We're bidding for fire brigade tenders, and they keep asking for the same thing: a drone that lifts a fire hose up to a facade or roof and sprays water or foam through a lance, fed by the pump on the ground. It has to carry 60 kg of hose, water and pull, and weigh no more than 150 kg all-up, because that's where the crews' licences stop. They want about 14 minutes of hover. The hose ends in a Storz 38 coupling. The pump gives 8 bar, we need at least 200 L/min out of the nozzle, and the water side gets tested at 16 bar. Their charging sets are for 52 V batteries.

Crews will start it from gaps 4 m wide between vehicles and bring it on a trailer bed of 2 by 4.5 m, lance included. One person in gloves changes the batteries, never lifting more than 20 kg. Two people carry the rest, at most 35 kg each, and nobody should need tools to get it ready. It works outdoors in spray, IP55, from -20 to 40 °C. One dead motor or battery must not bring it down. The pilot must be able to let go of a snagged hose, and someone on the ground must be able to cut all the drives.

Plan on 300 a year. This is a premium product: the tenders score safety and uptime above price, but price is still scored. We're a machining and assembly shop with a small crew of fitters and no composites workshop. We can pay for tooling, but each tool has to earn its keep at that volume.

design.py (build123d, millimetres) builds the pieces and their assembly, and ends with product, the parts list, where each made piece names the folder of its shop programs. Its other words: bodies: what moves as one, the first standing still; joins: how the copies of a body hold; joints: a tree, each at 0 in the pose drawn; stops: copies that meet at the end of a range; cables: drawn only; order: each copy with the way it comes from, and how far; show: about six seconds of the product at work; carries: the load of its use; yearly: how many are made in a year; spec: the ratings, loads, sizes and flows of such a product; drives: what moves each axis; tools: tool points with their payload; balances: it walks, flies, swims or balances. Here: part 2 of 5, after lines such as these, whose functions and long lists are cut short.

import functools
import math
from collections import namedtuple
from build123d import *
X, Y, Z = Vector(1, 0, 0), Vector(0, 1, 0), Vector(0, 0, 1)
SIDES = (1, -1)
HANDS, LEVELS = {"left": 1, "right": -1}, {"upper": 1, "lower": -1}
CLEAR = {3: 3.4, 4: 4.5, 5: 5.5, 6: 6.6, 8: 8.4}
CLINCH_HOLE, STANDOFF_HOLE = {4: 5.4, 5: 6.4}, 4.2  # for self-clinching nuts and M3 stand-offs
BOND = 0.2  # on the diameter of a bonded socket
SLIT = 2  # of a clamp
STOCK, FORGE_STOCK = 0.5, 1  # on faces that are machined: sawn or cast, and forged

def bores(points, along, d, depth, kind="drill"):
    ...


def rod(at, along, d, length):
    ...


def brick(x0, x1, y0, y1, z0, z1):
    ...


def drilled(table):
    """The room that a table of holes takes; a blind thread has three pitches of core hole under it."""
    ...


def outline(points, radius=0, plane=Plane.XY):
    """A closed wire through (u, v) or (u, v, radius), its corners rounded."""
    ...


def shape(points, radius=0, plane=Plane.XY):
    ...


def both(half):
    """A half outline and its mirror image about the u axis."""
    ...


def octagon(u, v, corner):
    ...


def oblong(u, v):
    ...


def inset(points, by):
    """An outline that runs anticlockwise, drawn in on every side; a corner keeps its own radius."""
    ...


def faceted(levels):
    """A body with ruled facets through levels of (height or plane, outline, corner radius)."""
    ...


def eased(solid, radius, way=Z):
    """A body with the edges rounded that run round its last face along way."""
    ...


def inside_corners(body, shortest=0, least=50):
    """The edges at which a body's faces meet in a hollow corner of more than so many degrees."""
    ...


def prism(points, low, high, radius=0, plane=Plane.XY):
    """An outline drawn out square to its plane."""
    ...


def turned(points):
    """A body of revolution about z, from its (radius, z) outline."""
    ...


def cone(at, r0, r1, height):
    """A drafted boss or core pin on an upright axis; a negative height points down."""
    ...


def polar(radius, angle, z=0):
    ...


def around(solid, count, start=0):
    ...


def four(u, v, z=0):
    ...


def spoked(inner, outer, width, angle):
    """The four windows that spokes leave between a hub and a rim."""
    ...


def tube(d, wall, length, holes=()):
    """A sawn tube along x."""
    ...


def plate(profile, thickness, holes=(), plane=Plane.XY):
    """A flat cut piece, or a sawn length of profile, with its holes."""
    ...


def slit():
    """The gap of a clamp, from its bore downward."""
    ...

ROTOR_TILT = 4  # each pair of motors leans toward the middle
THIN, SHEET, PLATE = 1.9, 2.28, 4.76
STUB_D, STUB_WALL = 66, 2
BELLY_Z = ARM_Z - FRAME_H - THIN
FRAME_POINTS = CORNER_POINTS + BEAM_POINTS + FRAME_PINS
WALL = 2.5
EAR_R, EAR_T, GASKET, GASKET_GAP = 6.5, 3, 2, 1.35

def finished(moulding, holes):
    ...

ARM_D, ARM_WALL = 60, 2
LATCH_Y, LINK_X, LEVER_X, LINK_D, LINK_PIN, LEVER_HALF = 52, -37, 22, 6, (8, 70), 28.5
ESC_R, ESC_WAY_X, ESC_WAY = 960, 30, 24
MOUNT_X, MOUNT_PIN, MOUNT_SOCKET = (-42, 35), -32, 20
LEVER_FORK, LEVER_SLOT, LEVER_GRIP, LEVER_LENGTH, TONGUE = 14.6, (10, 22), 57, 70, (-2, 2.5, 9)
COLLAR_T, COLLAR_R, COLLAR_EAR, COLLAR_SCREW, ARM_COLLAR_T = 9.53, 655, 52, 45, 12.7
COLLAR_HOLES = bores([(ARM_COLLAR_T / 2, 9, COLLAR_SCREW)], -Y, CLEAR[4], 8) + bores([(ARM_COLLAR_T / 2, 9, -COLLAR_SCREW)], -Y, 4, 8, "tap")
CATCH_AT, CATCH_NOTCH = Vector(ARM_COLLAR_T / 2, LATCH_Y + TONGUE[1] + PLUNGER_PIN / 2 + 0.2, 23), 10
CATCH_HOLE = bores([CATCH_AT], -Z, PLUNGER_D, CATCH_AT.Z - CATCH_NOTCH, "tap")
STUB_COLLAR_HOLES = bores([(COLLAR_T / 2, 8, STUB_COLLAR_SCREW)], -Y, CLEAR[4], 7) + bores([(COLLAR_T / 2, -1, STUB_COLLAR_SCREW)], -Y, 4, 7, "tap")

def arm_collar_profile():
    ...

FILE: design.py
def catch_collar_profile():
    half, rest, tip = arm_collar_profile(), LATCH_Y + TONGUE[0], CATCH_AT.Y + 7
    with BuildSketch() as profile:
        add(half)
        add(shape([(20, -26), (rest, -CATCH_NOTCH, 3), (rest, CATCH_NOTCH, 0.8), (tip, CATCH_NOTCH, 1.5), (tip, CATCH_AT.Z, 3), (44, CATCH_AT.Z, 10), (20, 28)]))
        add(shape([(37, -10), (45, -5), (45, 16), (33, 19)], 2), mode=Mode.SUBTRACT)
        Circle(ARM_D / 2, mode=Mode.SUBTRACT)
    return profile.sketch


def make_catch_collar():
    return plate(catch_collar_profile(), ARM_COLLAR_T, COLLAR_HOLES + CATCH_HOLE, Plane.YZ)


def stub_collar_profile():
    with BuildSketch() as profile:
        Circle(STUB_D / 2 + 4)
        add(shape([(8, 0), (-8, 0), (-8, -53), (8, -53)], 2))
        Circle(STUB_D / 2, mode=Mode.SUBTRACT)
        add(slit(), mode=Mode.SUBTRACT)
    return profile.sketch


def make_stub_collar():
    return plate(stub_collar_profile(), COLLAR_T, STUB_COLLAR_HOLES, Plane.YZ)


# ------------------------------------------------------------------ speed controller housing

CASE_Z, CASE_FLANGE, CASE_HALF, CASE_ROOF, CASE_FINS, CASE_WALL = 37, 2.2, (62, 33), 18.5, 25, 1.8
SADDLE_HALF, SADDLE_Z, ESC_BOLTS = (80, 46), (0.5, CASE_Z - GASKET_GAP), (73, 39)
CASE_STOP, COLLAR_END, FEED_SEAL_Z, ESC_BOARD_Z = 4.5, 25, 28.5, CASE_ROOF - CASE_WALL - 8
FEEDS = [(7.5, Vector(2, 4.2)), (7.5, Vector(2, -4.2)), (3.5, Vector(-5.5, 0))]  # plus, minus and signal lead in the saddle's collar
PHASE_Y, PHASE_Z, PHASE_D, PHASE_HOLE = (-17, 0, 17), 9.8, 6.5, 9.5
ESC_CASE_HOLES = bores([(CASE_HALF[0], y, PHASE_Z) for y in PHASE_Y], -X, PHASE_HOLE, 3.5)


SADDLE_WAIST, SADDLE_EAR, SADDLE_NECK, FAIRING_WALL = 37, 66.5, (88, 32.3), 1.8
SADDLE_PLAN = both([(s * x, y, r) for s in SIDES for x, y, r in [(*SADDLE_HALF, 6), (SADDLE_EAR, SADDLE_HALF[1], 6), (SADDLE_EAR, SADDLE_WAIST, 1.5)][::s]])


def make_controller_saddle():
    (low, high), (neck, outer) = SADDLE_Z, SADDLE_NECK
    r, way, inside = ARM_D / 2, ESC_WAY / 2, oblong(SADDLE_HALF[0] - 2.3, SADDLE_WAIST - 2.3)
    room = faceted([(low + CASE_WALL, inside, 1.5), (high + 1, inset(inside, -0.33), 1.8)]).cut(rod(-X * neck, X, 2 * (r + CASE_WALL), 2 * neck))
    with BuildPart() as part:
        extrude(shape(SADDLE_PLAN, plane=Plane.XY.offset(low)), amount=high - low, taper=0.55)
        add(rod(-X * neck, X, 2 * outer, 2 * neck) & brick(-90, 90, -50, 50, low, high))
        fillet(inside_corners(part.part), CASE_WALL / 2)
        add(room.fillet(CASE_WALL / 2, [edge for edge in room.edges() if edge.bounding_box().max.Z < r + 3 and edge.length > 1 and abs((edge @ 0.5).Y) + 40 * (abs((edge @ 0.5).X) > 70) > r]), mode=Mode.SUBTRACT)
        add([cone(p, 5.1, 4.7, high - low - 1) for p in four(*ESC_BOLTS, low + 1)])
        add([cone(p, CASE_STOP, CASE_STOP - 0.1, CASE_Z - high) for p in four(*ESC_BOLTS, high)])  # stops that limit the gasket's squeeze
        add(cone((ESC_WAY_X, 0, COLLAR_END), way + 0.5, way + 0.3, r + WALL + 0.5 - COLLAR_END))
        add(rod(-X * 90, X, ARM_D, 180), mode=Mode.SUBTRACT)
        add(rod((ESC_WAY_X, 0, COLLAR_END), Z, ESC_WAY - 0.4, r + 1 - COLLAR_END))  # keys the saddle, and keeps the leads off the tube's edge
        add(cone((ESC_WAY_X, 0, COLLAR_END), way - 2, way - 1.8, 10), mode=Mode.SUBTRACT)
        add([cone(p, 2.75, 3.1, CASE_Z - low) for p in four(*ESC_BOLTS, low)], mode=Mode.SUBTRACT)
    return part.part


def bow_tie(end, high, waist):
    return both([(end, high), (10, waist), (-10, waist), (-end, high)])


# A fairing on each flank, z outward, shuts the gap between the saddles: a waisted face on sloping facets
FAIRING_BASE, FAIRING_FACE, FAIRING_H = (64.5, 34.5, 33.5), (57, 26, 8), 13


def fairing_room():
    (u, v, w), (a, b, c) = FAIRING_BASE, FAIRING_FACE
    return faceted([(-1, bow_tie(u - 1.7, v - 1.7, w - 1.7), 2), (1.2, bow_tie(u - 1.9, v - 2, w - 2.6), 2), (FAIRING_H - FAIRING_WALL - 1, bow_tie(a - 0.6, b - 0.8, c + 1.6), 2), (FAIRING_H - FAIRING_WALL, bow_tie(a - 2, b - 2.4, c - 0.5), 2)])


def make_controller_fairing():
    with BuildPart() as part:
        add(faceted([(0, bow_tie(*FAIRING_BASE), 3), (2, inset(bow_tie(*FAIRING_BASE), 0.1), 3), (FAIRING_H, bow_tie(*FAIRING_FACE), 3)]))
        add(fairing_room(), mode=Mode.SUBTRACT)
    return part.part


def controller_gasket_profile():
    with BuildSketch() as profile:
        add(shape(inset(SADDLE_PLAN, 0.3)))
        RectangleRounded(2 * CASE_HALF[0] - 4, 2 * CASE_HALF[1] - 4, 6, mode=Mode.SUBTRACT)
        with Locations(*four(*ESC_BOLTS)):
            Circle(CASE_STOP + 0.1, mode=Mode.SUBTRACT)
    return profile.sketch


def make_controller_gasket():
    return plate(controller_gasket_profile(), GASKET)


def controller_case_room():
    return faceted([(-1, inset(oblong(*CASE_HALF), 1.5), 6.5), (CASE_ROOF - CASE_WALL, inset(oblong(*CASE_HALF), 2.3), 5.7)])


def controller_case_casting():
    flange, box = inset(oblong(*SADDLE_HALF), 0.5), oblong(*CASE_HALF)
    with BuildPart() as part:
        add(faceted([(0, flange, 6.5), (CASE_FLANGE, flange, 6.5)]))
        add(faceted([(CASE_FLANGE - 1, box, 8), (CASE_ROOF, inset(box, 0.5), 7.5)]))
        add([Pos(x, 0) * faceted([(CASE_FLANGE - 1, oblong(1.3, CASE_HALF[1] + 7), 1), (CASE_FINS, oblong(0.75, CASE_HALF[1] + 1), 0.6)]) for x in range(-54, 55, 12)])
        add(controller_case_room(), mode=Mode.SUBTRACT)
        add([cone(p, 2.75, 3, CASE_FLANGE) for p in four(*ESC_BOLTS)], mode=Mode.SUBTRACT)
    return part.part


def make_controller_case():
    return finished(controller_case_casting(), ESC_CASE_HOLES)


# ------------------------------------------------------------------ motor mount

MOUNT_Z, MOUNT_W, MOUNT_LIP, MOUNT_WALL, MOUNT_VOID, MOTOR_SCREW, COVER_SCREW_Z = 48, 32, 8.5, 2.5, 52, 26, 34
BEARING_D, BEARING_BORE, BEARING_W = 37, 20, 9  # 6904
SPIGOT_D, SPIGOT_H = BEARING_D - 0.04, 3
MOUNT_HOLES = [h for s in SIDES for h in bores(four(MOTOR_SCREW, MOTOR_SCREW, s * MOUNT_Z), -Z * s, 6, MOUNT_LIP, "tap") + bores([(MOUNT_PIN, 0, s * MOUNT_Z)], -Z * s, 6, 21.5, "tap")]
MOUNT_DRAINS = bores([(-10, s * 11, MOUNT_Z + SPIGOT_H) for s in SIDES], -Z, 4, SPIGOT_H + MOUNT_WALL)  # the upper motor's tower drains into the voids
MOUNT_END_HOLES = bores([(MOUNT_X[1], 0, s * COVER_SCREW_Z) for s in SIDES], -X, 4, 10, "blind tap")


def motor_mount_profile(stock=0):
    """Webs carry each motor's deck and its two thick lips. With stock it is the extrusion, which has a ridge for the spigots."""
    under, web = MOUNT_Z - MOUNT_LIP, MOTOR_SCREW - 4
    void = [(4.5, 20), (web - MOUNT_WALL, 20), (web - MOUNT_WALL, MOUNT_Z - MOUNT_WALL), (4.5, MOUNT_Z - MOUNT_WALL)]
    with BuildSketch() as profile:
        for s in SIDES:
            add(shape([(a * y, s * z, r) for a in SIDES for y, z, r in [(web, 0, 0), (web, under, 1), (MOUNT_W, under, 1), (MOUNT_W, MOUNT_Z + stock, 0)][::a]]))
            for a in SIDES:
                add(shape([(a * y, s * z) for y, z in void], 1.5), mode=Mode.SUBTRACT)
        SlotOverall(ARM_D + 4 * MOUNT_WALL, ARM_D + 2 * MOUNT_WALL, rotation=90)
        if stock:
            with Locations((0, MOUNT_Z + SPIGOT_H / 2), (0, -MOUNT_Z - SPIGOT_H / 2)):
                Rectangle(BEARING_D + 2, SPIGOT_H)
        Circle(MOUNT_VOID / 2, mode=Mode.SUBTRACT)
    return profile.sketch


def make_motor_mount():
    profile = motor_mount_profile()
    r, tube_way = SPIGOT_D / 2, X.rotate(Axis.Y, ROTOR_TILT)
    spigot = turned([(0, MOUNT_Z), (r, MOUNT_Z), (r, MOUNT_Z + SPIGOT_H - 0.5), (r - 0.5, MOUNT_Z + SPIGOT_H), (0, MOUNT_Z + SPIGOT_H)])
    with BuildPart() as part:
        with BuildSketch(Plane.YZ.offset(MOUNT_X[0])):
            add(profile)
        extrude(amount=MOUNT_X[1] - MOUNT_X[0])
        add(rod(tube_way * MOUNT_SOCKET, -tube_way, ARM_D + BOND, 90), mode=Mode.SUBTRACT)
        add([spigot, Rot(180, 0, 0) * spigot])
        add(drilled(MOUNT_HOLES + MOUNT_DRAINS + MOUNT_END_HOLES), mode=Mode.SUBTRACT)
    return part.part


COVER_X, COVER_HALF, COVER_LENGTH, COVER_WALL, COVER_SEAM, COVER_CHEEK = -52, 44, 106, 2, 92, (24, 26)
COVER_SEAT = MOUNT_X[1] - COVER_X
COVER_SCREWS = [Vector(0, s * COVER_SCREW_Z, COVER_SEAT) for s in SIDES]


def mount_cover_room():
    """The inside of the cover, the two slots that pass the mount's flanges, and the corners that are cut off its cheeks."""
    inside = faceted([(-1, oblong(42, 42), 6), (COVER_SEAM - 3, oblong(40.6, 40.6), 6), (COVER_SEAM - 1, oblong(39.7, 39.7), 6), (97.5, oblong(39.5, 39.5), 6), (COVER_LENGTH - COVER_WALL, oblong(36.4, 39.1), 3)])
    inside = eased(inside, COVER_WALL / 2)
    slots = faceted([(-1, oblong(MOUNT_W + 4, 60), 0), (COVER_SEAT + 0.5, oblong(MOUNT_W + 0.4, 55), 0)])
    corner = faceted([(z, [(x, near), (x, far), (-x, far), (-x, near)], 0) for z, x, near, far in ((0, 62, COVER_CHEEK[0], COVER_HALF + 6), (COVER_CHEEK[1], 58, COVER_HALF + 1, COVER_HALF + 2))])
    return inside.fuse(slots, *around(corner, 2))


def make_mount_cover():
    rise = COVER_LENGTH - COVER_SEAT
    with BuildPart() as part:
        add(eased(faceted([(0, oblong(COVER_HALF, COVER_HALF), 8), (COVER_SEAM - 0.5, oblong(42.6, 42.6), 8), (COVER_SEAM, oblong(41.6, 41.6), 8), (98, oblong(41.5, 41.5), 8), (COVER_LENGTH, oblong(37.6, 41.1), 5)]), 2))
        add(mount_cover_room(), mode=Mode.SUBTRACT)
        add([cone(p, 6.4, 6.8, rise - 1) for p in COVER_SCREWS])
        add([Pos(0, s * (COVER_SCREW_Z + 3.5)) * faceted([(COVER_SEAT, oblong(5.6, 3.5), 0), (COVER_LENGTH - 1, oblong(6, 3.5), 0)]) for s in SIDES])  # joins each boss to the wall
        add([cone(p + Z * WALL, 4.2, 4.6, rise) for p in COVER_SCREWS], mode=Mode.SUBTRACT)
        add(drilled(bores(COVER_SCREWS, Z, CLEAR[4], WALL)), mode=Mode.SUBTRACT)
    return part.part


# ------------------------------------------------------------------ motor (z = 0 on the mount)

FOOT_T, TOWER_H, BEARING_TOP, SHOULDER_BORE = 4, 58.5, 53, 30
LIP_D, LIP_SEAT, LIP_W = 25, 32, 4  # a lip seal shuts the tower over the upper bearing
# The lower bearing is bonded between two circlips and takes the thrust either way; the upper one floats on a wave spring
BEARING_SEAT, FIXED_Z, PRELOAD_H = BEARING_D + 0.02, 7, 2  # H7
FLOAT_Z = BEARING_TOP - PRELOAD_H - BEARING_W
BORE_GROOVE, SHAFT_GROOVE, CIRCLIP_T = (39, 1.6), (19, 1.3), (1.5, 1.2)  # DIN 472 and DIN 471
GROOVE_Z = (FIXED_Z - BORE_GROOVE[1], FIXED_Z + BEARING_W)
STATOR_D, STATOR_BORE, STATOR_Z, STATOR_H = 155, 110, 29, 16
BASE_D, BASE_FINS, BASE_FIN_TOP, SEAT_TOP = 168, 24, 19, 45
BAND_D, BAND_BORE, BAND_RELIEF, BAND_Z = 170, 166, 167.6, (21, 55)
BELL_D, BELL_FINS, BELL_DECK, BELL_HUB = 176, 32, (74.5, 77), (72.5, 79.5)
SPOKE_ANGLE = 3 * 360 / BELL_FINS  # the mounting screws are driven between the spokes, so the motor stays closed
MAGNETS, MAGNET_BORE, MAGNET_Z = 42, 156.6, (28, 46)
PILOT_D, HUB_SCREW, BELL_SEAT = 16, 12, 47
STATOR_SEAT, BELL_SPIGOT = STATOR_BORE - 0.06, (BAND_RELIEF - 0.06, 4)
BASE_HOLES = bores(four(MOTOR_SCREW, MOTOR_SCREW), Z, CLEAR[6], FOOT_T)
BELL_HOLES = bores(four(HUB_SCREW, HUB_SCREW, BELL_HUB[0]), Z, CLEAR[6], BELL_HUB[1] - BELL_HUB[0]) + bores([Z * BELL_HUB[0]], Z, PILOT_D, BELL_HUB[1] - BELL_HUB[0], "ream")


def motor_base_bore():
    r, shoulder = BEARING_D / 2 - STOCK, SHOULDER_BORE / 2 - STOCK
    return turned([(0, -2), (r, -2), (r - 1, BEARING_TOP - STOCK), (shoulder, BEARING_TOP - STOCK), (shoulder - 0.3, TOWER_H), (0, TOWER_H)])


def motor_base_casting():
    r, windows = BASE_D / 2, spoked(24.5, 50.5, 20, 45)
    fin = Pos(68.5, 0) * faceted([(FOOT_T, oblong(14.4, 1.1), 0.8), (BASE_FIN_TOP, oblong(13.8, 0.7), 0.5)])
    ribs = [Pos(36, s * 8.2) * faceted([(FOOT_T - 1, oblong(17.3, 1.3), 0), (18, oblong(17.3, 0.75), 0)]) for s in SIDES]
    with BuildPart() as part:
        add(turned([(0, -STOCK), (55.6, -STOCK), (55.9, FOOT_T), (55.3, SEAT_TOP), (53.3, SEAT_TOP), (52.7, FOOT_T, 1.5), (21.8, FOOT_T, 1.5), (20.8, TOWER_H, 1), (0, TOWER_H)]))
        extrude(Pos(0, 0, -STOCK) * windows, amount=FOOT_T + STOCK, dir=Z, taper=4, mode=Mode.SUBTRACT)
        add(turned([(r - 2.6, FOOT_T), (r, FOOT_T), (r - 0.2, FOOT_T + 4), (r - 2.3, FOOT_T + 4)]))
        add(around(fin, BASE_FINS, 180 / BASE_FINS) + [solid for rib in ribs for solid in around(rib, 4, 45)])
        add(motor_base_bore(), mode=Mode.SUBTRACT)
    return part.part


def make_motor_base():
    casting, r = motor_base_casting(), BEARING_SEAT / 2
    with BuildPart() as part:
        add(casting)
        add(brick(-90, 90, -90, 90, -5, 0), mode=Mode.SUBTRACT)
        add(turned([(0, 0), (r + 0.5, 0), (r, 0.5), (r, BEARING_TOP), (SHOULDER_BORE / 2, BEARING_TOP), (SHOULDER_BORE / 2, 60), (0, 60)]), mode=Mode.SUBTRACT)
        add([rod(Z * TOWER_H, -Z, LIP_SEAT, LIP_W), *(rod(Z * z, Z, *BORE_GROOVE) for z in GROOVE_Z)], mode=Mode.SUBTRACT)
        add(turned([(STATOR_SEAT / 2, STATOR_Z), (60, STATOR_Z), (60, 50), (STATOR_SEAT / 2, 50)]), mode=Mode.SUBTRACT)
        add(drilled(BASE_HOLES), mode=Mode.SUBTRACT)
    return part.part


def motor_bell_room():
    return turned([(0, 45), (82.2, 45), (81.6, 58), (80.7, BELL_DECK[0]), (27, BELL_DECK[0]), (25.5, BELL_HUB[0] - STOCK), (0, BELL_HUB[0] - STOCK)])


def motor_bell_casting():
    r, low, windows = BELL_D / 2, BAND_Z[1], spoked(28, 75, 12, SPOKE_ANGLE)
    fin = Pos(82, 0) * faceted([(low + 1, oblong(5.7, 1.3), 1), (BELL_DECK[1] + 0.5, oblong(5.1, 0.8), 0.6)])
    rib = Pos(54, 0) * faceted([(66, oblong(29.2, 1.1), 0), (BELL_DECK[0] + 0.5, oblong(29.7, 1.6), 0)])
    with BuildPart() as part:
        add(turned([(0, low - BELL_SPIGOT[1]), (84.1, low - BELL_SPIGOT[1]), (84.3, low - STOCK), (r - 0.1, low - STOCK), (r, low), (r - 0.15, low + 2.5), (80.6, low + 2.5), (80.3, BELL_DECK[1]),
                    (26.5, BELL_DECK[1]), (25.5, BELL_HUB[1] + STOCK), (0, BELL_HUB[1] + STOCK)]))
        add(around(fin, BELL_FINS))
        add(motor_bell_room(), mode=Mode.SUBTRACT)
        extrude(Pos(0, 0, BELL_DECK[0]) * windows, amount=5, dir=Z, taper=3, mode=Mode.SUBTRACT)
        add(around(rib & motor_bell_room(), 4, SPOKE_ANGLE))
    return part.part


def make_motor_bell():
    casting, r, low = motor_bell_casting(), BELL_SPIGOT[0] / 2, BAND_Z[1]
    with BuildPart() as part:
        add(casting)
        add([brick(-40, 40, -40, 40, BELL_HUB[1], 90), rod(Z * 60, Z, BELL_SEAT, BELL_HUB[0] - 60)], mode=Mode.SUBTRACT)
        add(turned([(r, 40), (95, 40), (95, low), (r, low)]), mode=Mode.SUBTRACT)
        add(cone(Z * BELL_HUB[0], PILOT_D / 2 + 0.5, PILOT_D / 2 - 0.5, 1), mode=Mode.SUBTRACT)
        add(drilled(BELL_HOLES), mode=Mode.SUBTRACT)
    return part.part


# The ring has its full wall only behind the magnets
RING_RIM = [(BAND_D / 2 - 0.3, BAND_Z[0]), (BAND_D / 2, BAND_Z[0] + 0.3), (BAND_D / 2, BAND_Z[1] - 0.3), (BAND_D / 2 - 0.3, BAND_Z[1])]
RING_TOP, RING_FOOT = ([(BAND_RELIEF / 2 + 0.3, end), (BAND_RELIEF / 2, end - s * 0.3), (BAND_RELIEF / 2, z + s), (BAND_BORE / 2, z)] for s, end, z in zip(SIDES, BAND_Z[::-1], MAGNET_Z[::-1]))
ROTOR_RING = RING_RIM + RING_TOP + RING_FOOT[::-1]


def revolved(points):
    with BuildPart() as part:
        with BuildSketch(Plane.XZ):
            add(shape(points))
        revolve(axis=Axis.Z)
    return part.part


def make_rotor_ring():
    return revolved(ROTOR_RING)


SHAFT_FLANGE, SHAFT_END, SHAFT_TOP = 65, 4, BELL_HUB[1] + 5
SLIP_R, JOURNAL_R, BELL_FIT = BEARING_BORE / 2 - 0.01, BEARING_BORE / 2 + 0.005, PILOT_D / 2 + 0.015  # g6 for the bonded lower ring, k5 for the upper one, s6 in the bell

SHAFT_STEM = [(9.4, SHAFT_END), (SLIP_R, SHAFT_END + 0.6), (SLIP_R, FLOAT_Z - 1), (JOURNAL_R, FLOAT_Z), (JOURNAL_R, FLOAT_Z + BEARING_W), (11.5, FLOAT_Z + BEARING_W),
              (LIP_D / 2, TOWER_H - LIP_W), (LIP_D / 2, SHAFT_FLANGE, 1.5), (21.5, SHAFT_FLANGE), (22, SHAFT_FLANGE + 0.5)]
SHAFT_HEAD = [(PILOT_D / 2 - 0.7, SHAFT_TOP), (PILOT_D / 2 - 0.02, SHAFT_TOP - 0.7), (PILOT_D / 2 - 0.02, BELL_HUB[1]), (BELL_FIT, BELL_HUB[1] - 1), (BELL_FIT, BELL_HUB[0]), (21.5, BELL_HUB[0]), (22, BELL_HUB[0] - 0.5)]
SHAFT_HOLLOW = bores([Z * SHAFT_END], Z, 15, 62, "blind")
SHAFT_HOLES = bores(four(HUB_SCREW, HUB_SCREW, BELL_HUB[0]), -Z, 6, BELL_HUB[0] - SHAFT_FLANGE, "tap")


def make_motor_shaft():
    blank, (root, width) = revolved([(0, SHAFT_END), *SHAFT_STEM, *SHAFT_HEAD[::-1], (0, SHAFT_TOP)]), SHAFT_GROOVE
    with BuildPart() as part:
        add(blank)
        add(turned([(root / 2, FIXED_Z - width), (11, FIXED_Z - width), (11, FIXED_Z), (root / 2, FIXED_Z)]), mode=Mode.SUBTRACT)
        add(drilled(SHAFT_HOLLOW + SHAFT_HOLES), mode=Mode.SUBTRACT)
    return part.part


def bush_outline(outer, inner, length, edge=0.3):
    return [(inner / 2, 0), (outer / 2 - edge, 0), (outer / 2, edge), (outer / 2, length - edge), (outer / 2 - edge, length), (inner / 2, length)]


BEARING_SPACER = bush_outline(24, 20.2, FLOAT_Z - FIXED_Z - BEARING_W)


def make_bearing_spacer():
    return revolved(BEARING_SPACER)


# ------------------------------------------------------------------ propeller

PIVOT_R, HUB_HALF, HUB_T, ROOT_R, ROOT_T, SLEEVE_D = 60, 27, 6.35, 21, 14, 16
# Solid faces on both sides of a root take its flap moment, 80 N m at 1800 rpm, with 13 MPa. They stop it at 0.14 degrees of tilt; its bore would bind at 0.6.
# Inside one of them a wave washer of 300 N keeps the blade where it is parked, with 0.8 N m
THRUST_T, ROOT_FLOAT, ROOT_PLAY, WAVE_D = 1.5, 0.1, 0.15, 25.5
HUB_GAP, WAVE_H = ROOT_T + 2 * THRUST_T + ROOT_FLOAT, THRUST_T + ROOT_FLOAT
SLEEVE_SPIGOT, HUB_COVER_SCREW = (12, 5.8), 36  # the spigots, not the bolt, take the blade's pull and moment, up to 4.9 kN on one
PIVOTS = [X * s * PIVOT_R for s in SIDES]
# The clamp teeters on a pin through the post, against a rubber pad, until the inner plate's window meets the post's foot
TEETER, TEETER_D, TEETER_LENGTH, HUB_LIFT, TEETER_PAD_T = 3, 8, 50, 3.6, 4
POST_HALF, POST_FOOT, POST_WEB = 18, 7, 6.5
TEETER_BUSH_D, TEETER_BUSH_LENGTH = 10, 12  # the pin runs dry in two plain bushes with the sizes of ISO 3547
TEETER_Z, HUB_TOP = HUB_LIFT + HUB_T + HUB_GAP / 2, 2 * HUB_T + HUB_GAP
HUB_WINDOW = (POST_HALF + (TEETER_Z - HUB_LIFT) * math.sin(math.radians(TEETER))) / math.cos(math.radians(TEETER))
HUB_PLATE_HOLES = bores([p + Z * HUB_T for p in PIVOTS], -Z, SLEEVE_SPIGOT[0], HUB_T, "ream")
SLEEVE_BORE, SPIGOT_R = 8.2, SLEEVE_SPIGOT[0] / 2 - 0.015
SLEEVE_END = [(SPIGOT_R - 0.3, HUB_GAP / 2 + SLEEVE_SPIGOT[1]), (SPIGOT_R, HUB_GAP / 2 + SLEEVE_SPIGOT[1] - 0.3), (SPIGOT_R, HUB_GAP / 2), (SLEEVE_D / 2 - 0.3, HUB_GAP / 2), (SLEEVE_D / 2, HUB_GAP / 2 - 0.3)]
# Rows: distance from the pivot, chord, thickness, pitch, leading edge ahead of the pivot line, rise
# A rotor pair lifts 38 kg at 1220 rpm with 14.5 N m on each motor, and 84 kg at 1800 rpm with 33 N m
BLADE_ROWS = [(12, 38, 12.5, 0, 19, 0), (19, 38, 12.5, 0, 19, 0), (26, 38, 12.5, 0, 19, 0), (34, 38, 12.5, 0, 19, 0), (54, 48, 11, 7, 20, 0), (74, 76, 9, 15, 22, 0), (98, 96, 8, 18, 24, 0), (140, 99, 7, 18, 25, 0), (205, 94, 6, 17, 25, 0),
              (285, 86, 5.2, 15.5, 24, 0), (380, 77, 4.4, 14, 22, 1), (480, 67, 3.7, 12.5, 18, 2), (580, 55, 3, 11.5, 11, 5), (655, 42, 2.5, 10.5, 1, 8), (700, 28, 2, 10, -11, 10), (726, 11, 1.5, 10, -25, 12)]
CAMBER = 0.055
HUB_PLAN = both([(PIVOT_R + ROOT_R, ROOT_R, ROOT_R - 0.5), (42, ROOT_R, 20), (26, HUB_HALF, 30), (-26, HUB_HALF, 30), (-42, ROOT_R, 20), (-PIVOT_R - ROOT_R, ROOT_R, ROOT_R - 0.5)])


def hub_plate_profile():
    with BuildSketch() as profile:
        add(shape(HUB_PLAN))
        RectangleRounded(2 * HUB_WINDOW, 2 * POST_HALF + 2, 2, mode=Mode.SUBTRACT)
        add([shape([(s * 25, -15), (s * 36, -9), (s * 36, 9), (s * 25, 15)], 3) for s in SIDES], mode=Mode.SUBTRACT)
    return profile.sketch


def make_hub_plate():
    return plate(hub_plate_profile(), HUB_T, HUB_PLATE_HOLES)


HUB_POST_HOLES = bores(four(HUB_SCREW, HUB_SCREW, POST_FOOT), -Z, CLEAR[6], POST_FOOT) + bores([(0, 0, 0)], Z, PILOT_D, 5.5, "blind") \
    + bores([(0, POST_HALF, TEETER_Z)], -Y, TEETER_BUSH_D, 2 * POST_HALF, "ream")


def hub_post_profile():
    half = [(POST_HALF, 0, 0.5), (POST_HALF, POST_FOOT, 0.5), (POST_WEB, POST_FOOT, 0.4), (POST_WEB, TEETER_Z + POST_WEB, POST_WEB - 0.5)]
    return shape([*half, *((-x, z, r) for x, z, r in half[::-1])])


def make_hub_post():
    return plate(hub_post_profile(), 2 * POST_HALF, HUB_POST_HOLES, Plane.XZ.offset(-POST_HALF))


def teeter_pad_profile():
    return Face(outline(oblong(25, 22), 6), [outline(oblong(POST_HALF + 0.3, POST_HALF + 0.3), 0.5)])


def make_teeter_pad():
    return plate(teeter_pad_profile(), TEETER_PAD_T)


# The blade clamp, z = 0 on the face that bears on the sleeves: two ribbed rails with windows between them.
# Under each rail hang an ear for the teeter pin and two horns, which end the swing of the blades
CLAMP_WINDOW, CLAMP_RIB, CLAMP_SEAT, EAR_GAP, HORN_REACH, FORGE_DRAFT = [(9, -14), (29, -11), (29, 11), (9, 14)], 11, 30, POST_HALF + 0.1, 37.9, 0.07
CLAMP_PIN_Z, EAR_CUT = -HUB_GAP / 2, (18, -FORGE_STOCK - 0.3, 6)
BLADE_CLAMP_SEATS = [h for s in SIDES for h in bores([(0, s * HUB_HALF, CLAMP_PIN_Z)], -Y * s, 14, HUB_HALF - TEETER_LENGTH / 2 + 0.1, "blind")]
BLADE_CLAMP_HOLES = HUB_PLATE_HOLES + bores([(s * HUB_COVER_SCREW, 0, HUB_T) for s in SIDES], -Z, 4, HUB_T + FORGE_STOCK, "tap") \
    + bores([(0, TEETER_LENGTH / 2 - 0.1, CLAMP_PIN_Z)], -Y, TEETER_D + 0.03, TEETER_LENGTH - 0.2, "ream")


@functools.cache
def blade_clamp_forging():
    low, top = -FORGE_STOCK, HUB_T + FORGE_STOCK
    drafted = lambda points, z, radius: faceted([(low, points, radius), (z, inset(points, FORGE_DRAFT * abs(z - low)), radius)])
    rail = [(-HORN_REACH - 0.6, 15.5), (HORN_REACH + 0.6, 15.5), (HORN_REACH + 0.6, 21.5), (25, HUB_HALF - 0.6, 20), (-25, HUB_HALF - 0.6, 20), (-HORN_REACH - 0.6, 21.5)]
    lobes = [(45, 1), (45, -10.5), (32, -10.5, 2), (27, -2.5, 5), (12, -2.5, 5), (7, -16.3, 7)]
    side = prism([*lobes, *((-p[0], *p[1:]) for p in lobes[::-1])], -40, 40, plane=Plane.XZ)
    ridge = prism([(-CLAMP_SEAT + 1, 0), (CLAMP_SEAT - 1, 0), (CLAMP_SEAT - 1.5, top - 1), (12, CLAMP_RIB, 30), (-12, CLAMP_RIB, 30), (1.5 - CLAMP_SEAT, top - 1)], -40, 40, plane=Plane.XZ)
    rib = [(-CLAMP_SEAT, 16), (CLAMP_SEAT, 16), (CLAMP_SEAT, 23), (-CLAMP_SEAT, 23)]
    with BuildPart() as part:
        extrude(shape(HUB_PLAN, plane=Plane.XY.offset(low)), amount=top - low, taper=math.degrees(FORGE_DRAFT))
        fillet(part.faces().sort_by(Axis.Z)[-1].edges(), 2)
        add(around(drafted(rail, -18, 1.5) & side, 2) + around(drafted(rib, CLAMP_RIB + 1, 1.5) & ridge, 2))
        add(around(faceted([(low, CLAMP_WINDOW, 4), (top, inset(CLAMP_WINDOW, -FORGE_DRAFT * (top - low)), 4)]), 2), mode=Mode.SUBTRACT)
    return part.part


def make_blade_clamp():
    forging = blade_clamp_forging()
    with BuildPart() as part:
        add(forging)
        add([brick(s * CLAMP_SEAT, s * 90, -40, 40, HUB_T, 20) for s in SIDES] + [rod(p, -Z, 2 * ROOT_R + 1, 20) for p in PIVOTS], mode=Mode.SUBTRACT)
        add(prism(oblong(EAR_CUT[0], EAR_GAP), -20, *EAR_CUT[1:]), mode=Mode.SUBTRACT)
        add(drilled(BLADE_CLAMP_SEATS + BLADE_CLAMP_HOLES), mode=Mode.SUBTRACT)
    return part.part


# On the upper hubs a cover, z = 0 on the clamp: a hood over each pivot bolt and a knob in the middle, on open arches
PAD_X, PAD_HALF, PAD_H, KNOB_H, HUB_COVER_WALL, HUB_COVER_FOOT = 64, (22, 17), 15, 20, 1.6, 2.5


def hub_cover_domes(by, z):
    plan = lambda inner, grow: inset([(-inner, -PAD_HALF[1] + 4), (PAD_HALF[0], -PAD_HALF[1]), (PAD_HALF[0], PAD_HALF[1]), (-inner, PAD_HALF[1] - 4)], by + grow)
    pad = eased(faceted([(z, plan(PAD_HALF[0], 0), 6 - by), (PAD_H - by, plan(13, 0.6), 5.4 - by)]), 2.6 - by)
    knob = eased(faceted([(h, inset(octagon(u, 14.5, 6), by + grow), 4 - by) for h, u, grow in ((z, 27, 0), (KNOB_H - by, 17, 0.8))]), 2.6 - by)
    return [knob, *around(Pos(PAD_X, 0) * pad, 2)]


def hub_cover_room():
    arch = lambda x, half, high: Pos(x, 0) * prism([(-half - 1.5, -1), (half + 1.5, -1), (half - 1, high, 3), (1 - half, high, 3)], -20, 20, plane=Plane.XZ)
    return [*hub_cover_domes(HUB_COVER_WALL, -1), brick(-CLAMP_SEAT - 0.5, CLAMP_SEAT + 0.5, -20, 20, -1, FORGE_STOCK + 0.4), arch(0, 11, 11), *(arch(s * (PAD_X + 2), 12, 6.5) for s in SIDES)]


def make_hub_cover():
    with BuildPart() as part:
        add([Pos(s * (HUB_COVER_SCREW - 1), 0) * faceted([(0, oblong(12, 8), 2), (HUB_COVER_FOOT, oblong(11.9, 7.9), 2)]) for s in SIDES])
        add(hub_cover_domes(0, 0))
        add(hub_cover_room(), mode=Mode.SUBTRACT)
        add(drilled(bores([X * s * HUB_COVER_SCREW for s in SIDES], Z, CLEAR[4], HUB_COVER_FOOT)), mode=Mode.SUBTRACT)
    return part.part


def make_blade_sleeve():
    end = [(SLEEVE_BORE / 2, SLEEVE_END[0][1]), *SLEEVE_END]
    return revolved([*end, *((r, -z) for r, z in end[::-1])])


def aerofoil(row, hand, u, side):
    """The point of a blade section at u of its chord: on top (1), underneath (-1) or on the camber line (0)."""
    x, chord, thick, pitch, lead, rise = row
    camber, tail = CAMBER * min(pitch / 8, 1) * chord, max(1.2, 7 - 0.9 * pitch)
    half = 5 * thick * (0.2969 * u ** 0.5 - 0.126 * u - 0.3516 * u ** 2 + 0.2843 * u ** 3 - 0.1036 * u ** 4) + tail / 2 * u ** 2  # NACA four-digit, with a blunt tail
    point = Vector(x, lead - u * chord, 4 * camber * u * (1 - u) + side * half).rotate(Axis.X, pitch)
    return Vector(x, hand * point.Y, point.Z + rise)


def blade(hand):
    stations = [(u, 1) for u in (1, 0.8, 0.6, 0.4, 0.25, 0.12, 0.04, 0.008)]
    stations += [(0, 0)] + [(u, -1) for u, _ in reversed(stations)]
    sections = []
    for row in BLADE_ROWS:
        points = [aerofoil(row, hand, u, side) for u, side in stations]
        sections.append(Wire([Edge.make_spline(points, parameters=[-side * u ** 0.5 for u, side in stations]), Edge.make_line(points[-1], points[0])]))
    with BuildPart() as part:
        with BuildSketch():
            Circle(ROOT_R)
            Rectangle(30, 2 * ROOT_R, align=(Align.MIN, Align.CENTER))
        extrude(amount=ROOT_T / 2, both=True, taper=1.5)
        add(Solid.make_loft(sections))
        Hole((SLEEVE_D + ROOT_PLAY) / 2)
    return part.part


def make_blade_ccw():
    return blade(1)


def make_blade_cw():
    return blade(-1)


# ------------------------------------------------------------------ landing frame

LEAN, FOOT_Y, FOOT_Z = 14, 378, 26
LEG_D, LEG_WALL, LEG_CHAMFER, RISE, LEG_TOP = 32, 1.5, 0.5, 100, 682
LEG_BEND = 72  # the tightest that the soft tube bears
# Each leg runs from the skid over its foot up to the landing bracket: (x, height in the leaning plane)
LEG_PATH = {"front": [(50, RISE), (120, RISE), (193, 0), (376, 0), (207, LEG_TOP), (59, LEG_TOP)],
            "rear": [(-50, RISE), (-182, RISE), (-258, 0), (-520, 0), (-76, LEG_TOP), (57, LEG_TOP)]}
CROSS_Z, GUSSET_SPAN, GUSSET_TUBE, CROSS_GAP, STRAP_W = {"front": 402, "rear": 315}, {"front": 38, "rear": -38}, (35, 59), 22, 20
RAIL_BOLT_Z, RAIL_TOP, RAIL_LOW, RAIL_TIP, RAIL_RADIUS = 368, 404, 352, 332, 4
SKID_X, SKID_D, SKID_WALL, SKID_BOLT = (-148, 82), 28.575, 1.5, 70
CRUSH_D, CRUSH_WALL, CRUSH_HOLE = 9, 1.3, 9.1  # sleeves take the bolts' squeeze off the thin tubes


def in_leg_plane(x, height, side=1):
    return Vector(x, side * FOOT_Y, FOOT_Z) + Z.rotate(Axis.X, side * LEAN) * height


def leg_normal(side):
    return (Y * side).rotate(Axis.X, side * LEAN)


def on_leg(end, z, side=1):
    """The point of a leg's long straight at that height, and the way up along it."""
    low, high = (in_leg_plane(*p, side) for p in LEG_PATH[end][3:5])
    return low + (high - low) * ((z - low.Z) / (high.Z - low.Z)), (high - low).normalized()


def gusset_plane(end, side):
    """Where a cross tube meets a leg: x runs inward along the tube, y up, z along the bolts."""
    at, up = on_leg(end, CROSS_Z[end], side)
    return Plane(at, x_dir=-Y * side, z_dir=(-Y * side).cross(up))


def gusset_points(end):
    up = on_leg(end, 0)[1]
    return [(0, 0), (-up.Y * GUSSET_SPAN[end], math.hypot(up.X, up.Z) * GUSSET_SPAN[end]), *((x, 0) for x in GUSSET_TUBE)]


SKID = in_leg_plane(0, RISE)
TOP_TUBE = in_leg_plane(0, LEG_TOP)
CARRIER_X = (on_leg("front", RAIL_BOLT_Z)[0].X + on_leg("rear", RAIL_BOLT_Z)[0].X) / 2
RAIL_BOLT_X = on_leg("front", RAIL_BOLT_Z)[0].X - CARRIER_X


def leg_holes(end, side):
    joint, r = gusset_plane(end, side), LEG_D / 2
    skid_x = CARRIER_X + (SKID_BOLT if end == "front" else -SKID_BOLT)
    return bores([joint.from_local_coords((*p, r)) for p in gusset_points(end)[:2]], -joint.z_dir, CRUSH_HOLE, LEG_D) \
        + bores([on_leg(end, RAIL_BOLT_Z, side)[0] + leg_normal(side) * r], -leg_normal(side), CRUSH_HOLE, LEG_D) \
        + bores([in_leg_plane(skid_x, RISE, side) + Z * r], -Z, 6.4, LEG_D)


def leg(end, side):
    with BuildPart() as part:
        with BuildLine() as path:
            FilletPolyline(*(in_leg_plane(*p, side) for p in LEG_PATH[end]), radius=LEG_BEND)
        for run in path.edges():
            with BuildSketch(Plane(run @ 0, x_dir=leg_normal(side), z_dir=run % 0)):
                Circle(LEG_D / 2)
                Circle(LEG_D / 2 - LEG_WALL, mode=Mode.SUBTRACT)
            if run.geom_type == GeomType.LINE:
                extrude(amount=run.length)
            else:
                revolve(axis=Axis(run.arc_center, (run % 0).cross(run % 1)), revolution_arc=math.degrees(run.length / LEG_BEND))
        ends = [path.wire() @ 0, path.wire() @ 1]
        chamfer([rim for rim in part.edges().filter_by(GeomType.CIRCLE) if abs(rim.radius - LEG_D / 2) < 0.01 and rim.arc_center in ends], LEG_CHAMFER)
        add(drilled(leg_holes(end, side)), mode=Mode.SUBTRACT)
    return part.part


def make_front_left_leg():
    return leg("front", 1)


def make_front_right_leg():
    return leg("front", -1)


def make_rear_left_leg():
    return leg("rear", 1)


def make_rear_right_leg():
    return leg("rear", -1)


SKID_HOLES = bores([(CARRIER_X + s * SKID_BOLT - SKID_X[0], 0, SKID_D / 2) for s in SIDES], -Z, 6.4, SKID_D)


def make_skid_tube():
    return tube(SKID_D, SKID_WALL, SKID_X[1] - SKID_X[0], SKID_HOLES)


def cross_length(end):
    return 2 * (on_leg(end, CROSS_Z[end])[0].Y - CROSS_GAP)


def cross_holes(end):
    places = [x - CROSS_GAP for x in GUSSET_TUBE]
    return bores([(x, 0, LEG_D / 2) for x in [*places, *(cross_length(end) - x for x in places)]], -Z, CRUSH_HOLE, LEG_D)


def make_crush_sleeve():
    return tube(CRUSH_D, CRUSH_WALL, LEG_D)


def make_front_cross_tube():
    return tube(LEG_D, LEG_WALL, cross_length("front"), cross_holes("front"))


def make_rear_cross_tube():
    return tube(LEG_D, LEG_WALL, cross_length("rear"), cross_holes("rear"))


def strap_profile(*ends):
    """Slim straps from the leg's middle to further points."""
    with BuildSketch() as profile:
        for end in map(Vector, ends):
            with Locations(end / 2):
                SlotCenterToCenter(end.length, STRAP_W, rotation=math.degrees(math.atan2(end.Y, end.X)))
        if len(ends) > 1:
            fillet(profile.vertices().sort_by_distance(sum(map(Vector, ends), Vector()).normalized() * STRAP_W * 0.7)[0], 12)
        with Locations((0, 0), (GUSSET_TUBE[0], 0), *ends):
            Circle(CLEAR[6] / 2, mode=Mode.SUBTRACT)
    return profile.sketch


def gusset_profile(end):
    _, far, _, tip = gusset_points(end)
    return strap_profile(far, tip)


def tube_strap_profile():
    return strap_profile((GUSSET_TUBE[1], 0))


def make_tube_strap():
    return plate(tube_strap_profile(), THIN)


def make_front_gusset():
    return plate(gusset_profile("front"), THIN)


def make_rear_gusset():
    return plate(gusset_profile("rear"), THIN)


STAY_Z, EYE_Z, STAY_D, STAY_WALL, STAY_END = 520, 590, 16, 1.5, 9
CLIP_EYE, CLIP_TAB = 33, 1.6  # the lower clips carry the stay; the hose's safety strap hooks into the upper ones


def leg_clip_plane(z, side):
    """A pipe clip on a rear leg: z runs up the leg, x inward along its tab."""
    at, up = on_leg("rear", z, side)
    return Plane(at, x_dir=up.cross(-Y * side).cross(up), z_dir=up)


STAY_HALF = leg_clip_plane(STAY_Z, 1).from_local_coords((CLIP_EYE, 0)).Y + STAY_END
STAY_HOLES = bores([(x, 0, STAY_D / 2) for x in (STAY_END, 2 * STAY_HALF - STAY_END)], -Z, CLEAR[5], STAY_D)


def make_rear_stay():
    return tube(STAY_D, STAY_WALL, 2 * STAY_HALF, STAY_HOLES)


# The foot is a round shoe that cups the leg's corner; its origin is on the tube's axis where the bend begins, x toward the toe
FOOT_SOLE, PAD_T, FOOT_HEEL, FOOT_TOE, FOOT_HALF, FOOT_PARTING, FOOT_WALL, NUT_SEAT = 22, 4, -28, 70, 20, -9, 2.4, -4.5
FOOT_SCREWS, FOOT_EAR, FOOT_GAP, FOOT_CLAMP_HALF, CLAMP_EAR, CLAMP_LUG = [Vector(-12, s * 24) for s in SIDES], 6.2, 0.5, 12, 4, (25, 12)
FOOT_PLAN, FOOT_TOP = both([(FOOT_TOE, FOOT_HALF + 3, FOOT_HALF + 1), (FOOT_HEEL, FOOT_HALF - 0.5, 10)]), Plane(Location((0, 0, 3), (0, -10, 0)))


def foot_x(end):
    start, corner, top = (Vector(*p) for p in LEG_PATH[end][2:5])
    return (corner - (corner - start).normalized() * (LEG_BEND * math.tan(math.radians((corner - start).get_angle(top - corner)) / 2))).X


def foot_plan(by):
    return [(x, y, r - by) for x, y, r in inset(FOOT_PLAN, by)]


def foot_trough(by):
    """The tube's bed. It widens round the bend, so that one shoe suits legs that lean either way."""
    def section(angle):
        rise = LEG_BEND * (1 - math.cos(math.radians(angle)))
        place = Pos(-1, 0, LEG_BEND + 2) * Rot(0, -angle, 0) * Pos(0, 0, -LEG_BEND - 2) * Plane.YZ.location
        wide, deep = LEG_D / 2 + 0.7 + by + 0.36 * rise, LEG_D / 2 + 0.5 + by + 0.06 * rise
        return place * Wire([Edge.make_ellipse(wide, deep, start_angle=180, end_angle=360), *Wire.make_polygon([(wide, 0), (wide + 0.6, deep), (-wide - 0.6, deep), (-wide, 0)], close=False).edges()])

    return rod(X * (FOOT_HEEL - 1), X, LEG_D + 2 * by, 1 - FOOT_HEEL).fuse(Solid.make_loft([section(angle) for angle in range(0, 61, 12)]))


def foot_body(by, low, edge):
    """The shoe from one height up to its sloping top."""
    with BuildPart() as part:
        extrude(shape(foot_plan(by), plane=Plane.XY.offset(low)), amount=45, taper=1)
        split(bisect_by=FOOT_TOP.offset(-0.7 * by), keep=Keep.BOTTOM)
        fillet(part.faces().sort_by(Axis.Z)[-1].edges(), edge)
    return part.part


def foot_room():
    """Two pockets under the sole, with a rib between them, and a trap for each nut."""
    hollow = foot_body(4, -FOOT_SOLE - 1, 4).cut(foot_trough(FOOT_WALL), brick(FOOT_HEEL, 3, -30, 30, -3, 30), faceted([(-30, oblong(0.8, 30), 0), (0, oblong(1.4, 30), 0)]))
    hexagon = [tuple(polar(4.2, a))[:2] for a in range(0, 360, 60)]
    traps = [Pos(p) * faceted([(FOOT_PARTING - 1, inset(hexagon, -0.1), 0.3), (NUT_SEAT, hexagon, 0.3)]) for p in FOOT_SCREWS]
    return [*(room for room in hollow.solids() if room.volume > 100), *traps]


def make_foot():
    with BuildPart() as part:
        add(foot_body(0, FOOT_PARTING, 6.5))
        add(prism([(FOOT_HEEL, -FOOT_GAP), (0.5, -FOOT_GAP), (4, 6), (FOOT_HEEL, 6)], -30, 30, plane=Plane.XZ), mode=Mode.SUBTRACT)  # the clamp's seat
        extrude(shape(FOOT_PLAN, plane=Plane.XY.offset(FOOT_PARTING)), amount=-FOOT_SOLE - FOOT_PARTING, taper=7)
        add([Pos(p) * Rot(0, 0, math.copysign(90, p.Y)) * faceted([(z, both([(r, r, r - 0.3), (-7, r, 0.3)]), 0) for z, r in ((FOOT_PARTING, FOOT_EAR), (-FOOT_GAP, FOOT_EAR - 0.2))]) for p in FOOT_SCREWS])
        add([foot_trough(0), *foot_room()], mode=Mode.SUBTRACT)
        add([cone(p + Z * FOOT_PARTING, 2.25, 2.4, -FOOT_PARTING) for p in FOOT_SCREWS], mode=Mode.SUBTRACT)
    return part.part


def make_foot_clamp():
    """A strap over the tube, stiffened by a round lug."""
    x, (centre, r), half = FOOT_SCREWS[0].X, CLAMP_LUG, FOOT_CLAMP_HALF
    side = [(-half, 10), (half, 10), (r - 0.5, centre + r, r - 1.5), (0.5 - r, centre + r, r - 1.5)]
    with BuildPart() as part:
        with BuildSketch(Plane.YZ.offset(x - half)) as section:
            Circle(LEG_D / 2 + 3)
            Rectangle(2 * (FOOT_SCREWS[0].Y + FOOT_EAR), 2 * (FOOT_GAP + CLAMP_EAR))
            fillet([v for v in section.vertices() if abs(v.X) < LEG_D / 2 + 3.1], 1.5)
        extrude(amount=2 * half)
        add(faceted([(FOOT_GAP, both([(x + half, 14), (x + FOOT_EAR + 2, 34), (x - FOOT_EAR - 2, 34), (x - half, 14)]), 3), (20, both([(x + half - 0.4, 14), (x + FOOT_EAR + 1.6, 34), (x - FOOT_EAR - 1.6, 34), (x - half + 0.4, 14)]), 3)]), mode=Mode.INTERSECT)
        add(Pos(x, 0) * (prism(inset(side, 0.8), -3, 3, plane=Plane.XZ) & faceted([(12, oblong(20, 2.3), 0), (centre + r, oblong(20, 1.7), 0)])))
        add(rod(X * (x - 20), X, LEG_D, 40), mode=Mode.SUBTRACT)
        add(drilled(bores([p + Z * FOOT_GAP for p in FOOT_SCREWS], Z, CLEAR[4], CLAMP_EAR)), mode=Mode.SUBTRACT)
    return part.part


def foot_pad_profile():
    return shape(foot_plan(1.2))


def make_foot_pad():
    return plate(foot_pad_profile(), PAD_T)


BRACKET_X, BRACKET_FOOT, BRACKET_REACH, BRACKET_TAIL, BRACKET_RING = (-38, 148), 4.5, 113.5, 10, 39
# Screws from inboard, close under the tube, draw the clamp's short ear toward its rigid jaw; the side bracket hangs on that jaw's tail
PINCH_Z, PINCH_HALF, PINCH_JAW, PINCH_EAR, PINCH_GAP = -20.5, 4.5, 19, 12, 4
PINCH_LOW = PINCH_Z - PINCH_HALF
TRUSS_Y, TRUSS_T = TOP_TUBE.Y + BRACKET_TAIL / 2, 6
TRUSS_BOLTS = [(x, 644) for x in (-26, 28, 82, 136)]


def bracket_points(side):
    """The frame screws that also hold a landing bracket."""
    return [p for p in FRAME_POINTS if BRACKET_X[0] < p.X < BRACKET_X[1] and p.Y * side > BRACKET_REACH]


def bracket_holes(side):
    centre = Vector(0, side * TOP_TUBE.Y, TOP_TUBE.Z)
    pinch = lambda y: [Vector(x, side * y, PINCH_Z) for x, _ in TRUSS_BOLTS]
    return bores([p + Z * BELLY_Z - centre for p in bracket_points(side)], -Z, CLEAR[6], BRACKET_FOOT) \
        + bores([Vector(x, side * TRUSS_Y, z) - centre for x, z in TRUSS_BOLTS], -Y * side, 6, BRACKET_TAIL, "tap") \
        + bores(pinch(-PINCH_JAW), Y * side, CLEAR[5], PINCH_JAW - PINCH_GAP / 2) + bores(pinch(PINCH_GAP / 2), Y * side, 5, PINCH_EAR - PINCH_GAP / 2, "tap")


def bracket_profile(side):
    top, reach, low = BELLY_Z - TOP_TUBE.Z, BRACKET_REACH - TOP_TUBE.Y, TRUSS_BOLTS[0][1] - 7 - TOP_TUBE.Z
    tail, gap, floor = BRACKET_TAIL / 2, PINCH_GAP / 2, PINCH_LOW - SLIT - 1
    web = [(0, top), (reach, top, 1), (reach, top - BRACKET_FOOT, 1), (-30, top - BRACKET_FOOT, 12), (-PINCH_JAW, -14, 6), (-PINCH_JAW, PINCH_LOW - 1, 1), (-tail, floor - 6, 6), (-tail, low, 1),
           (tail, low, 1), (tail, PINCH_LOW, 1), (PINCH_EAR, PINCH_LOW, 1), (PINCH_EAR, 0)]
    with BuildSketch() as profile:
        add(shape([(side * p[0], *p[1:]) for p in web]))
        Circle(BRACKET_RING / 2)
        Circle(LEG_D / 2 + 0.02, mode=Mode.SUBTRACT)
        add(shape([(gap, 0), (-gap, 0), (-gap, floor, 1.5), (gap, floor, 1.5)]), mode=Mode.SUBTRACT)
    return profile.sketch


def landing_bracket(side):
    under_ear = shape([(0, PINCH_LOW), (0, PINCH_LOW - SLIT), (side * PINCH_EAR, PINCH_LOW - SLIT), (side * PINCH_EAR, PINCH_LOW)])
    return plate(bracket_profile(side) - under_ear, BRACKET_X[1] - BRACKET_X[0], bracket_holes(side), Plane.YZ.offset(BRACKET_X[0]))


def make_left_landing_bracket():
    return landing_bracket(1)


def make_right_landing_bracket():
    return landing_bracket(-1)


# The right side bracket is drawn flat: u along the aircraft, v the height above the floor, z outward. It is a deep shell,
# flanged round its outline and each window, with a round rail along its top. The left one is its mirror image
TRUSS_OUTLINE = [(-127, 464, 10), (112, 464, 14), (176, 582, 60), (187, 662, 12), (-56, 662, 8), (-117, 533, 40)]
TRUSS_WINDOWS = [[(-86, 556), (62, 556), (-44, 601)], [(-36, 613), (72, 566), (92, 579), (108, 613)], [(82, 548), (87, 491), (153, 608), (144, 608)], [(-68, 492), (44, 492), (44, 534), (-68, 534)]]
TRUSS_RAIL = [(-66, 629), (178, 629), (182, 658), (-52, 658)]
TRUSS_DEPTH, TRUSS_RAIL_H, TRUSS_WALL, TRUSS_BEVEL, TRUSS_DRAFT = 20, 7, 2, 2.5, 0.5
BOX_BOLTS = [(-92, 508), (62, 508)]


def truss_window(points, by):
    """A window's core, grown by so much."""
    knee = TRUSS_DEPTH - TRUSS_BEVEL - 0.4 * by
    return faceted([(z, inset(points, -grow), 3 + grow) for z, grow in ((-2, by - TRUSS_DRAFT * (by > 0)), (knee, by + TRUSS_DRAFT), (knee + TRUSS_BEVEL + 1, by + TRUSS_DRAFT + TRUSS_BEVEL + 1), (40, by + TRUSS_DRAFT + TRUSS_BEVEL + 1.5))])


def truss_body(by, low):
    levels = ((low, by), (TRUSS_DEPTH - TRUSS_BEVEL - 0.4 * by, by + TRUSS_DRAFT), (TRUSS_DEPTH - by, TRUSS_DRAFT + TRUSS_BEVEL + 0.4 * by))
    shell = faceted([(z, [(u, v, r - step) for u, v, r in inset(TRUSS_OUTLINE, step)], 0) for z, step in levels])
    rail = faceted([(z, inset(TRUSS_RAIL, step + by), 10 - step - by) for z, step in ((TRUSS_DEPTH - 5, 0), (TRUSS_DEPTH + TRUSS_RAIL_H - by, 0.5))])
    return shell.fuse(eased(rail, 6.5 - by)).cut(*(truss_window(window, by) for window in TRUSS_WINDOWS))


def truss_wells(by, low):
    """The wells of the screws, or the bosses round them."""
    return [cone((*p, low), r + by, r + by + 0.8, 30) for points, r in ((TRUSS_BOLTS, 5.8), (BOX_BOLTS, 5.3)) for p in points]


def truss_room():
    return truss_body(TRUSS_WALL, -1).cut(*truss_wells(TRUSS_WALL, -2))


@functools.cache
def make_right_side_bracket():
    with BuildPart() as part:
        add(truss_body(0, 0))
        add([truss_room(), *truss_wells(0, TRUSS_T)], mode=Mode.SUBTRACT)
        add([cone((*p, 0), CLEAR[d] / 2, CLEAR[d] / 2 + 0.2, TRUSS_T) for points, d in ((TRUSS_BOLTS, 6), (BOX_BOLTS, 5)) for p in points], mode=Mode.SUBTRACT)
    return part.part


def make_left_side_bracket():
    return mirror(make_right_side_bracket(), Plane.XZ)


# The cut edges of bent sheets are brushed to a radius of 0.3 before bending, which is not drawn
def strip(points, thickness, radius):
    """The section of a bent strip: one face runs through the points, the metal lies to its left."""
    ways = [(Vector(*b) - Vector(*a)).normalized() for a, b in zip(points, points[1:])]
    near, far = [], []
    for k, p in enumerate(points):
        a, b = ways[max(k - 1, 0)], ways[min(k, len(ways) - 1)]
        q, turn = Vector(*p) + Z.cross(a + b) * (thickness / (1 + a.dot(b))), a.cross(b).Z
        radii = (0, 0) if abs(turn) < 1e-9 else (radius + thickness, radius) if turn > 0 else (radius, radius + thickness)
        near.append((*p, radii[0]))
        far.append((q.X, q.Y, radii[1]))
    return shape(near + far[::-1])


# ------------------------------------------------------------------ power box

BOX_X, BOX_Z, BOX_H, BOX_T, BOX_LID_T, BOX_RADIUS, BOX_LIP = (-118, 100), 470, 76, 1.21, 0.76, 1.5, 20
BOX_LEAD_X, POLE, BOX_LEAD_Y, BOX_RUN_Z = 70, 12, 190, 40
CONTACTOR_Y, CONTACTOR_SCREW, CONTACTOR_STUD, CONTACTOR_H, LUG_REACH, CLIP_Y, CLIP_STAND = 89, 32, 20, 32.5, 40, 150, 7
ALTIMETER_AT, ALTIMETER_SCREW = Vector(-75, 150), 26  # level under the box, with a clear cone of 30 degrees to the ground
BOX_FLOOR_WAYS = [Vector(s * (BOX_LEAD_X + p), s * BOX_LEAD_Y) for s in SIDES for p in (-POLE, POLE)]
BOX_WAY, THIN_WAYS = 20, {hand: Vector(30, s * 45) for hand, s in HANDS.items()}  # lugs and plugs pass these holes, and split grommets then close them
BOX_LID_WAYS = [Vector(s * x, -s * 12) for s in SIDES for x in (BOX_LEAD_X - POLE, BOX_LEAD_X + POLE + 4)] + list(THIN_WAYS.values())
BOX_FLOOR_SCREWS = [Vector(s * (BOX_LEAD_X - POLE), s * CONTACTOR_Y + a * CONTACTOR_SCREW) for s in SIDES for a in SIDES]
ALTIMETER_SCREWS = [ALTIMETER_AT + Y * s * ALTIMETER_SCREW for s in SIDES]
BOX_LID_SCREW, BOX_VENT = (150, 12), (-44, 42)
BOX_HOLES = bores(BOX_FLOOR_WAYS, Z, BOX_WAY, BOX_T) + bores(BOX_FLOOR_SCREWS, Z, CLEAR[5], BOX_T) + bores(ALTIMETER_SCREWS, Z, CLEAR[4], BOX_T) + bores([ALTIMETER_AT], Z, 10, BOX_T) \
    + [h for s in SIDES for h in bores([(x, s * TRUSS_Y, z - BOX_Z) for x, z in BOX_BOLTS], -Y * s, CLINCH_HOLE[5], BOX_T) + bores([(BOX_VENT[0], s * TRUSS_Y, BOX_VENT[1])], -Y * s, 12.2, BOX_T)] \
    + [h for x, s in zip(BOX_X, SIDES) for h in bores([(x, a * BOX_LID_SCREW[0], BOX_H - BOX_LID_SCREW[1]) for a in SIDES], X * s, CLINCH_HOLE[4], BOX_T)]
LID_X = (BOX_X[0] - BOX_LID_T - 0.3, BOX_X[1] + BOX_LID_T + 0.3)
BOX_LID_HOLES = bores(BOX_LID_WAYS, Z, BOX_WAY, BOX_LID_T) + [h for x, s in zip(LID_X, SIDES) for h in bores([(x, a * BOX_LID_SCREW[0], -BOX_LID_SCREW[1]) for a in SIDES], X * s, 5, BOX_LID_T)]
BOX_NOTCH = BOX_T + BOX_RADIUS + 0.5
BOX_LENGTHWISE = [(BOX_X[0], BOX_H - BOX_RADIUS), (BOX_X[0], 0), (BOX_X[1], 0), (BOX_X[1], BOX_H - BOX_RADIUS)]
BOX_CROSSWISE = [(-TRUSS_Y, BOX_H), (-TRUSS_Y, 0), (TRUSS_Y, 0), (TRUSS_Y, BOX_H)]


def make_power_box():
    (x0, x1), y = BOX_X, TRUSS_Y
    lengthwise = Plane.XZ * strip(BOX_LENGTHWISE, BOX_T, BOX_RADIUS)
    crosswise = Plane.YZ.offset((x0 + x1) / 2) * strip(BOX_CROSSWISE, BOX_T, BOX_RADIUS)
    with BuildPart() as part:
        extrude(lengthwise, amount=y - BOX_NOTCH, both=True)
        extrude(crosswise, amount=(x1 - x0) / 2 - BOX_NOTCH, both=True)
        add(drilled(BOX_HOLES), mode=Mode.SUBTRACT)
    return part.part


BOX_LID_SECTION = [(LID_X[0] + BOX_LID_T, -BOX_LIP), (LID_X[0] + BOX_LID_T, 0), (LID_X[1] - BOX_LID_T, 0), (LID_X[1] - BOX_LID_T, -BOX_LIP)]
BOX_LID_HALF = TRUSS_Y - 0.4


def make_power_box_lid():
    return plate(strip(BOX_LID_SECTION, BOX_LID_T, BOX_RADIUS), 2 * BOX_LID_HALF, BOX_LID_HOLES, Plane.XZ.offset(-BOX_LID_HALF))


# ------------------------------------------------------------------ battery carrier and battery (origin: the middle of the carrier's rim)

CARRIER_Y, CARRIER_HALF, CARRIER_CORNER, CARRIER_WALL, CARRIER_FLANGE, SLOPE = 402, (208, 68), 20, 2.6, 4, 0.01
CARRIER_Z = RAIL_TOP + CARRIER_FLANGE
CARRIER_H = CARRIER_Z - SKID.Z - LEG_D / 2
SHELF_Y, SHELF_EDGE, BATTERY_PLUG_X, SOCKET_EAR, LATCH_EAR = -81, -93, 135, 36, 18

KEY_BOLTS, LATCH_BOLTS, SOCKET_BOLTS = ([Vector(x, SHELF_Y) for x in pair] for pair in ((-208, -170), (-LATCH_EAR, LATCH_EAR), (BATTERY_PLUG_X - SOCKET_EAR, BATTERY_PLUG_X + SOCKET_EAR)))
SHELF_BOLTS = KEY_BOLTS + LATCH_BOLTS + SOCKET_BOLTS
WINDOW_X, WINDOW_H, END_WINDOW = [(-166, -88), (-66, 66), (88, 166)], (-228, -132), (38, -204, -24)
END_FRAME, FOOT_SEAM = (43, -234, -18), (-255, -251)
BATTERY_HALF, BATTERY_Z, BATTERY_RIB, BATTERY_CORNER, BATTERY_WALL, BATTERY_LEAD = (202.5, 62.5), (-260, 12), 2, 19, 2, 4
# The pack hangs on the carrier's rim by a ledge, and the latch shuts over that ledge, so no long size comes into their fit
LEDGE, LEDGE_T, LATCH_TAB, LATCH_PLAY = 6, 3, (20, 10), 0.4
KEY_CORNER, KEY_PLAY = (-181, -38), 2  # one corner of the pack is rebated; a plate in that corner of the rim stops a pack that is the wrong way round
LID_H, LID_RECESS, LID_SEAM_Z, LID_SEAM_X, LID_NOTCH = 60, (66, 45, 40), 24, 139, (54, 16, 3)
# Each screw of the handle and the plug sits between two ribs that cross the lid from wall to wall; three times the pack's weight gives 28 MPa.
# The plug stands on four stops, which set the squeeze of its gasket round the lead slot
HANDLE_SCREW, PLUG_Y, PLUG_BASE, PLUG_SEAT, PLUG_STOP = 104, -36, (38, -52, -16), LID_H + GASKET_GAP, 4.5
PLUG_SCREWS = [Vector(s * 31, y) for s in SIDES for y in (-23, -45)]
LID_RIBS, LID_SPINE_Y, LID_RIB_H = (-114, -94, 94, 114, 156, 176), -14, 22
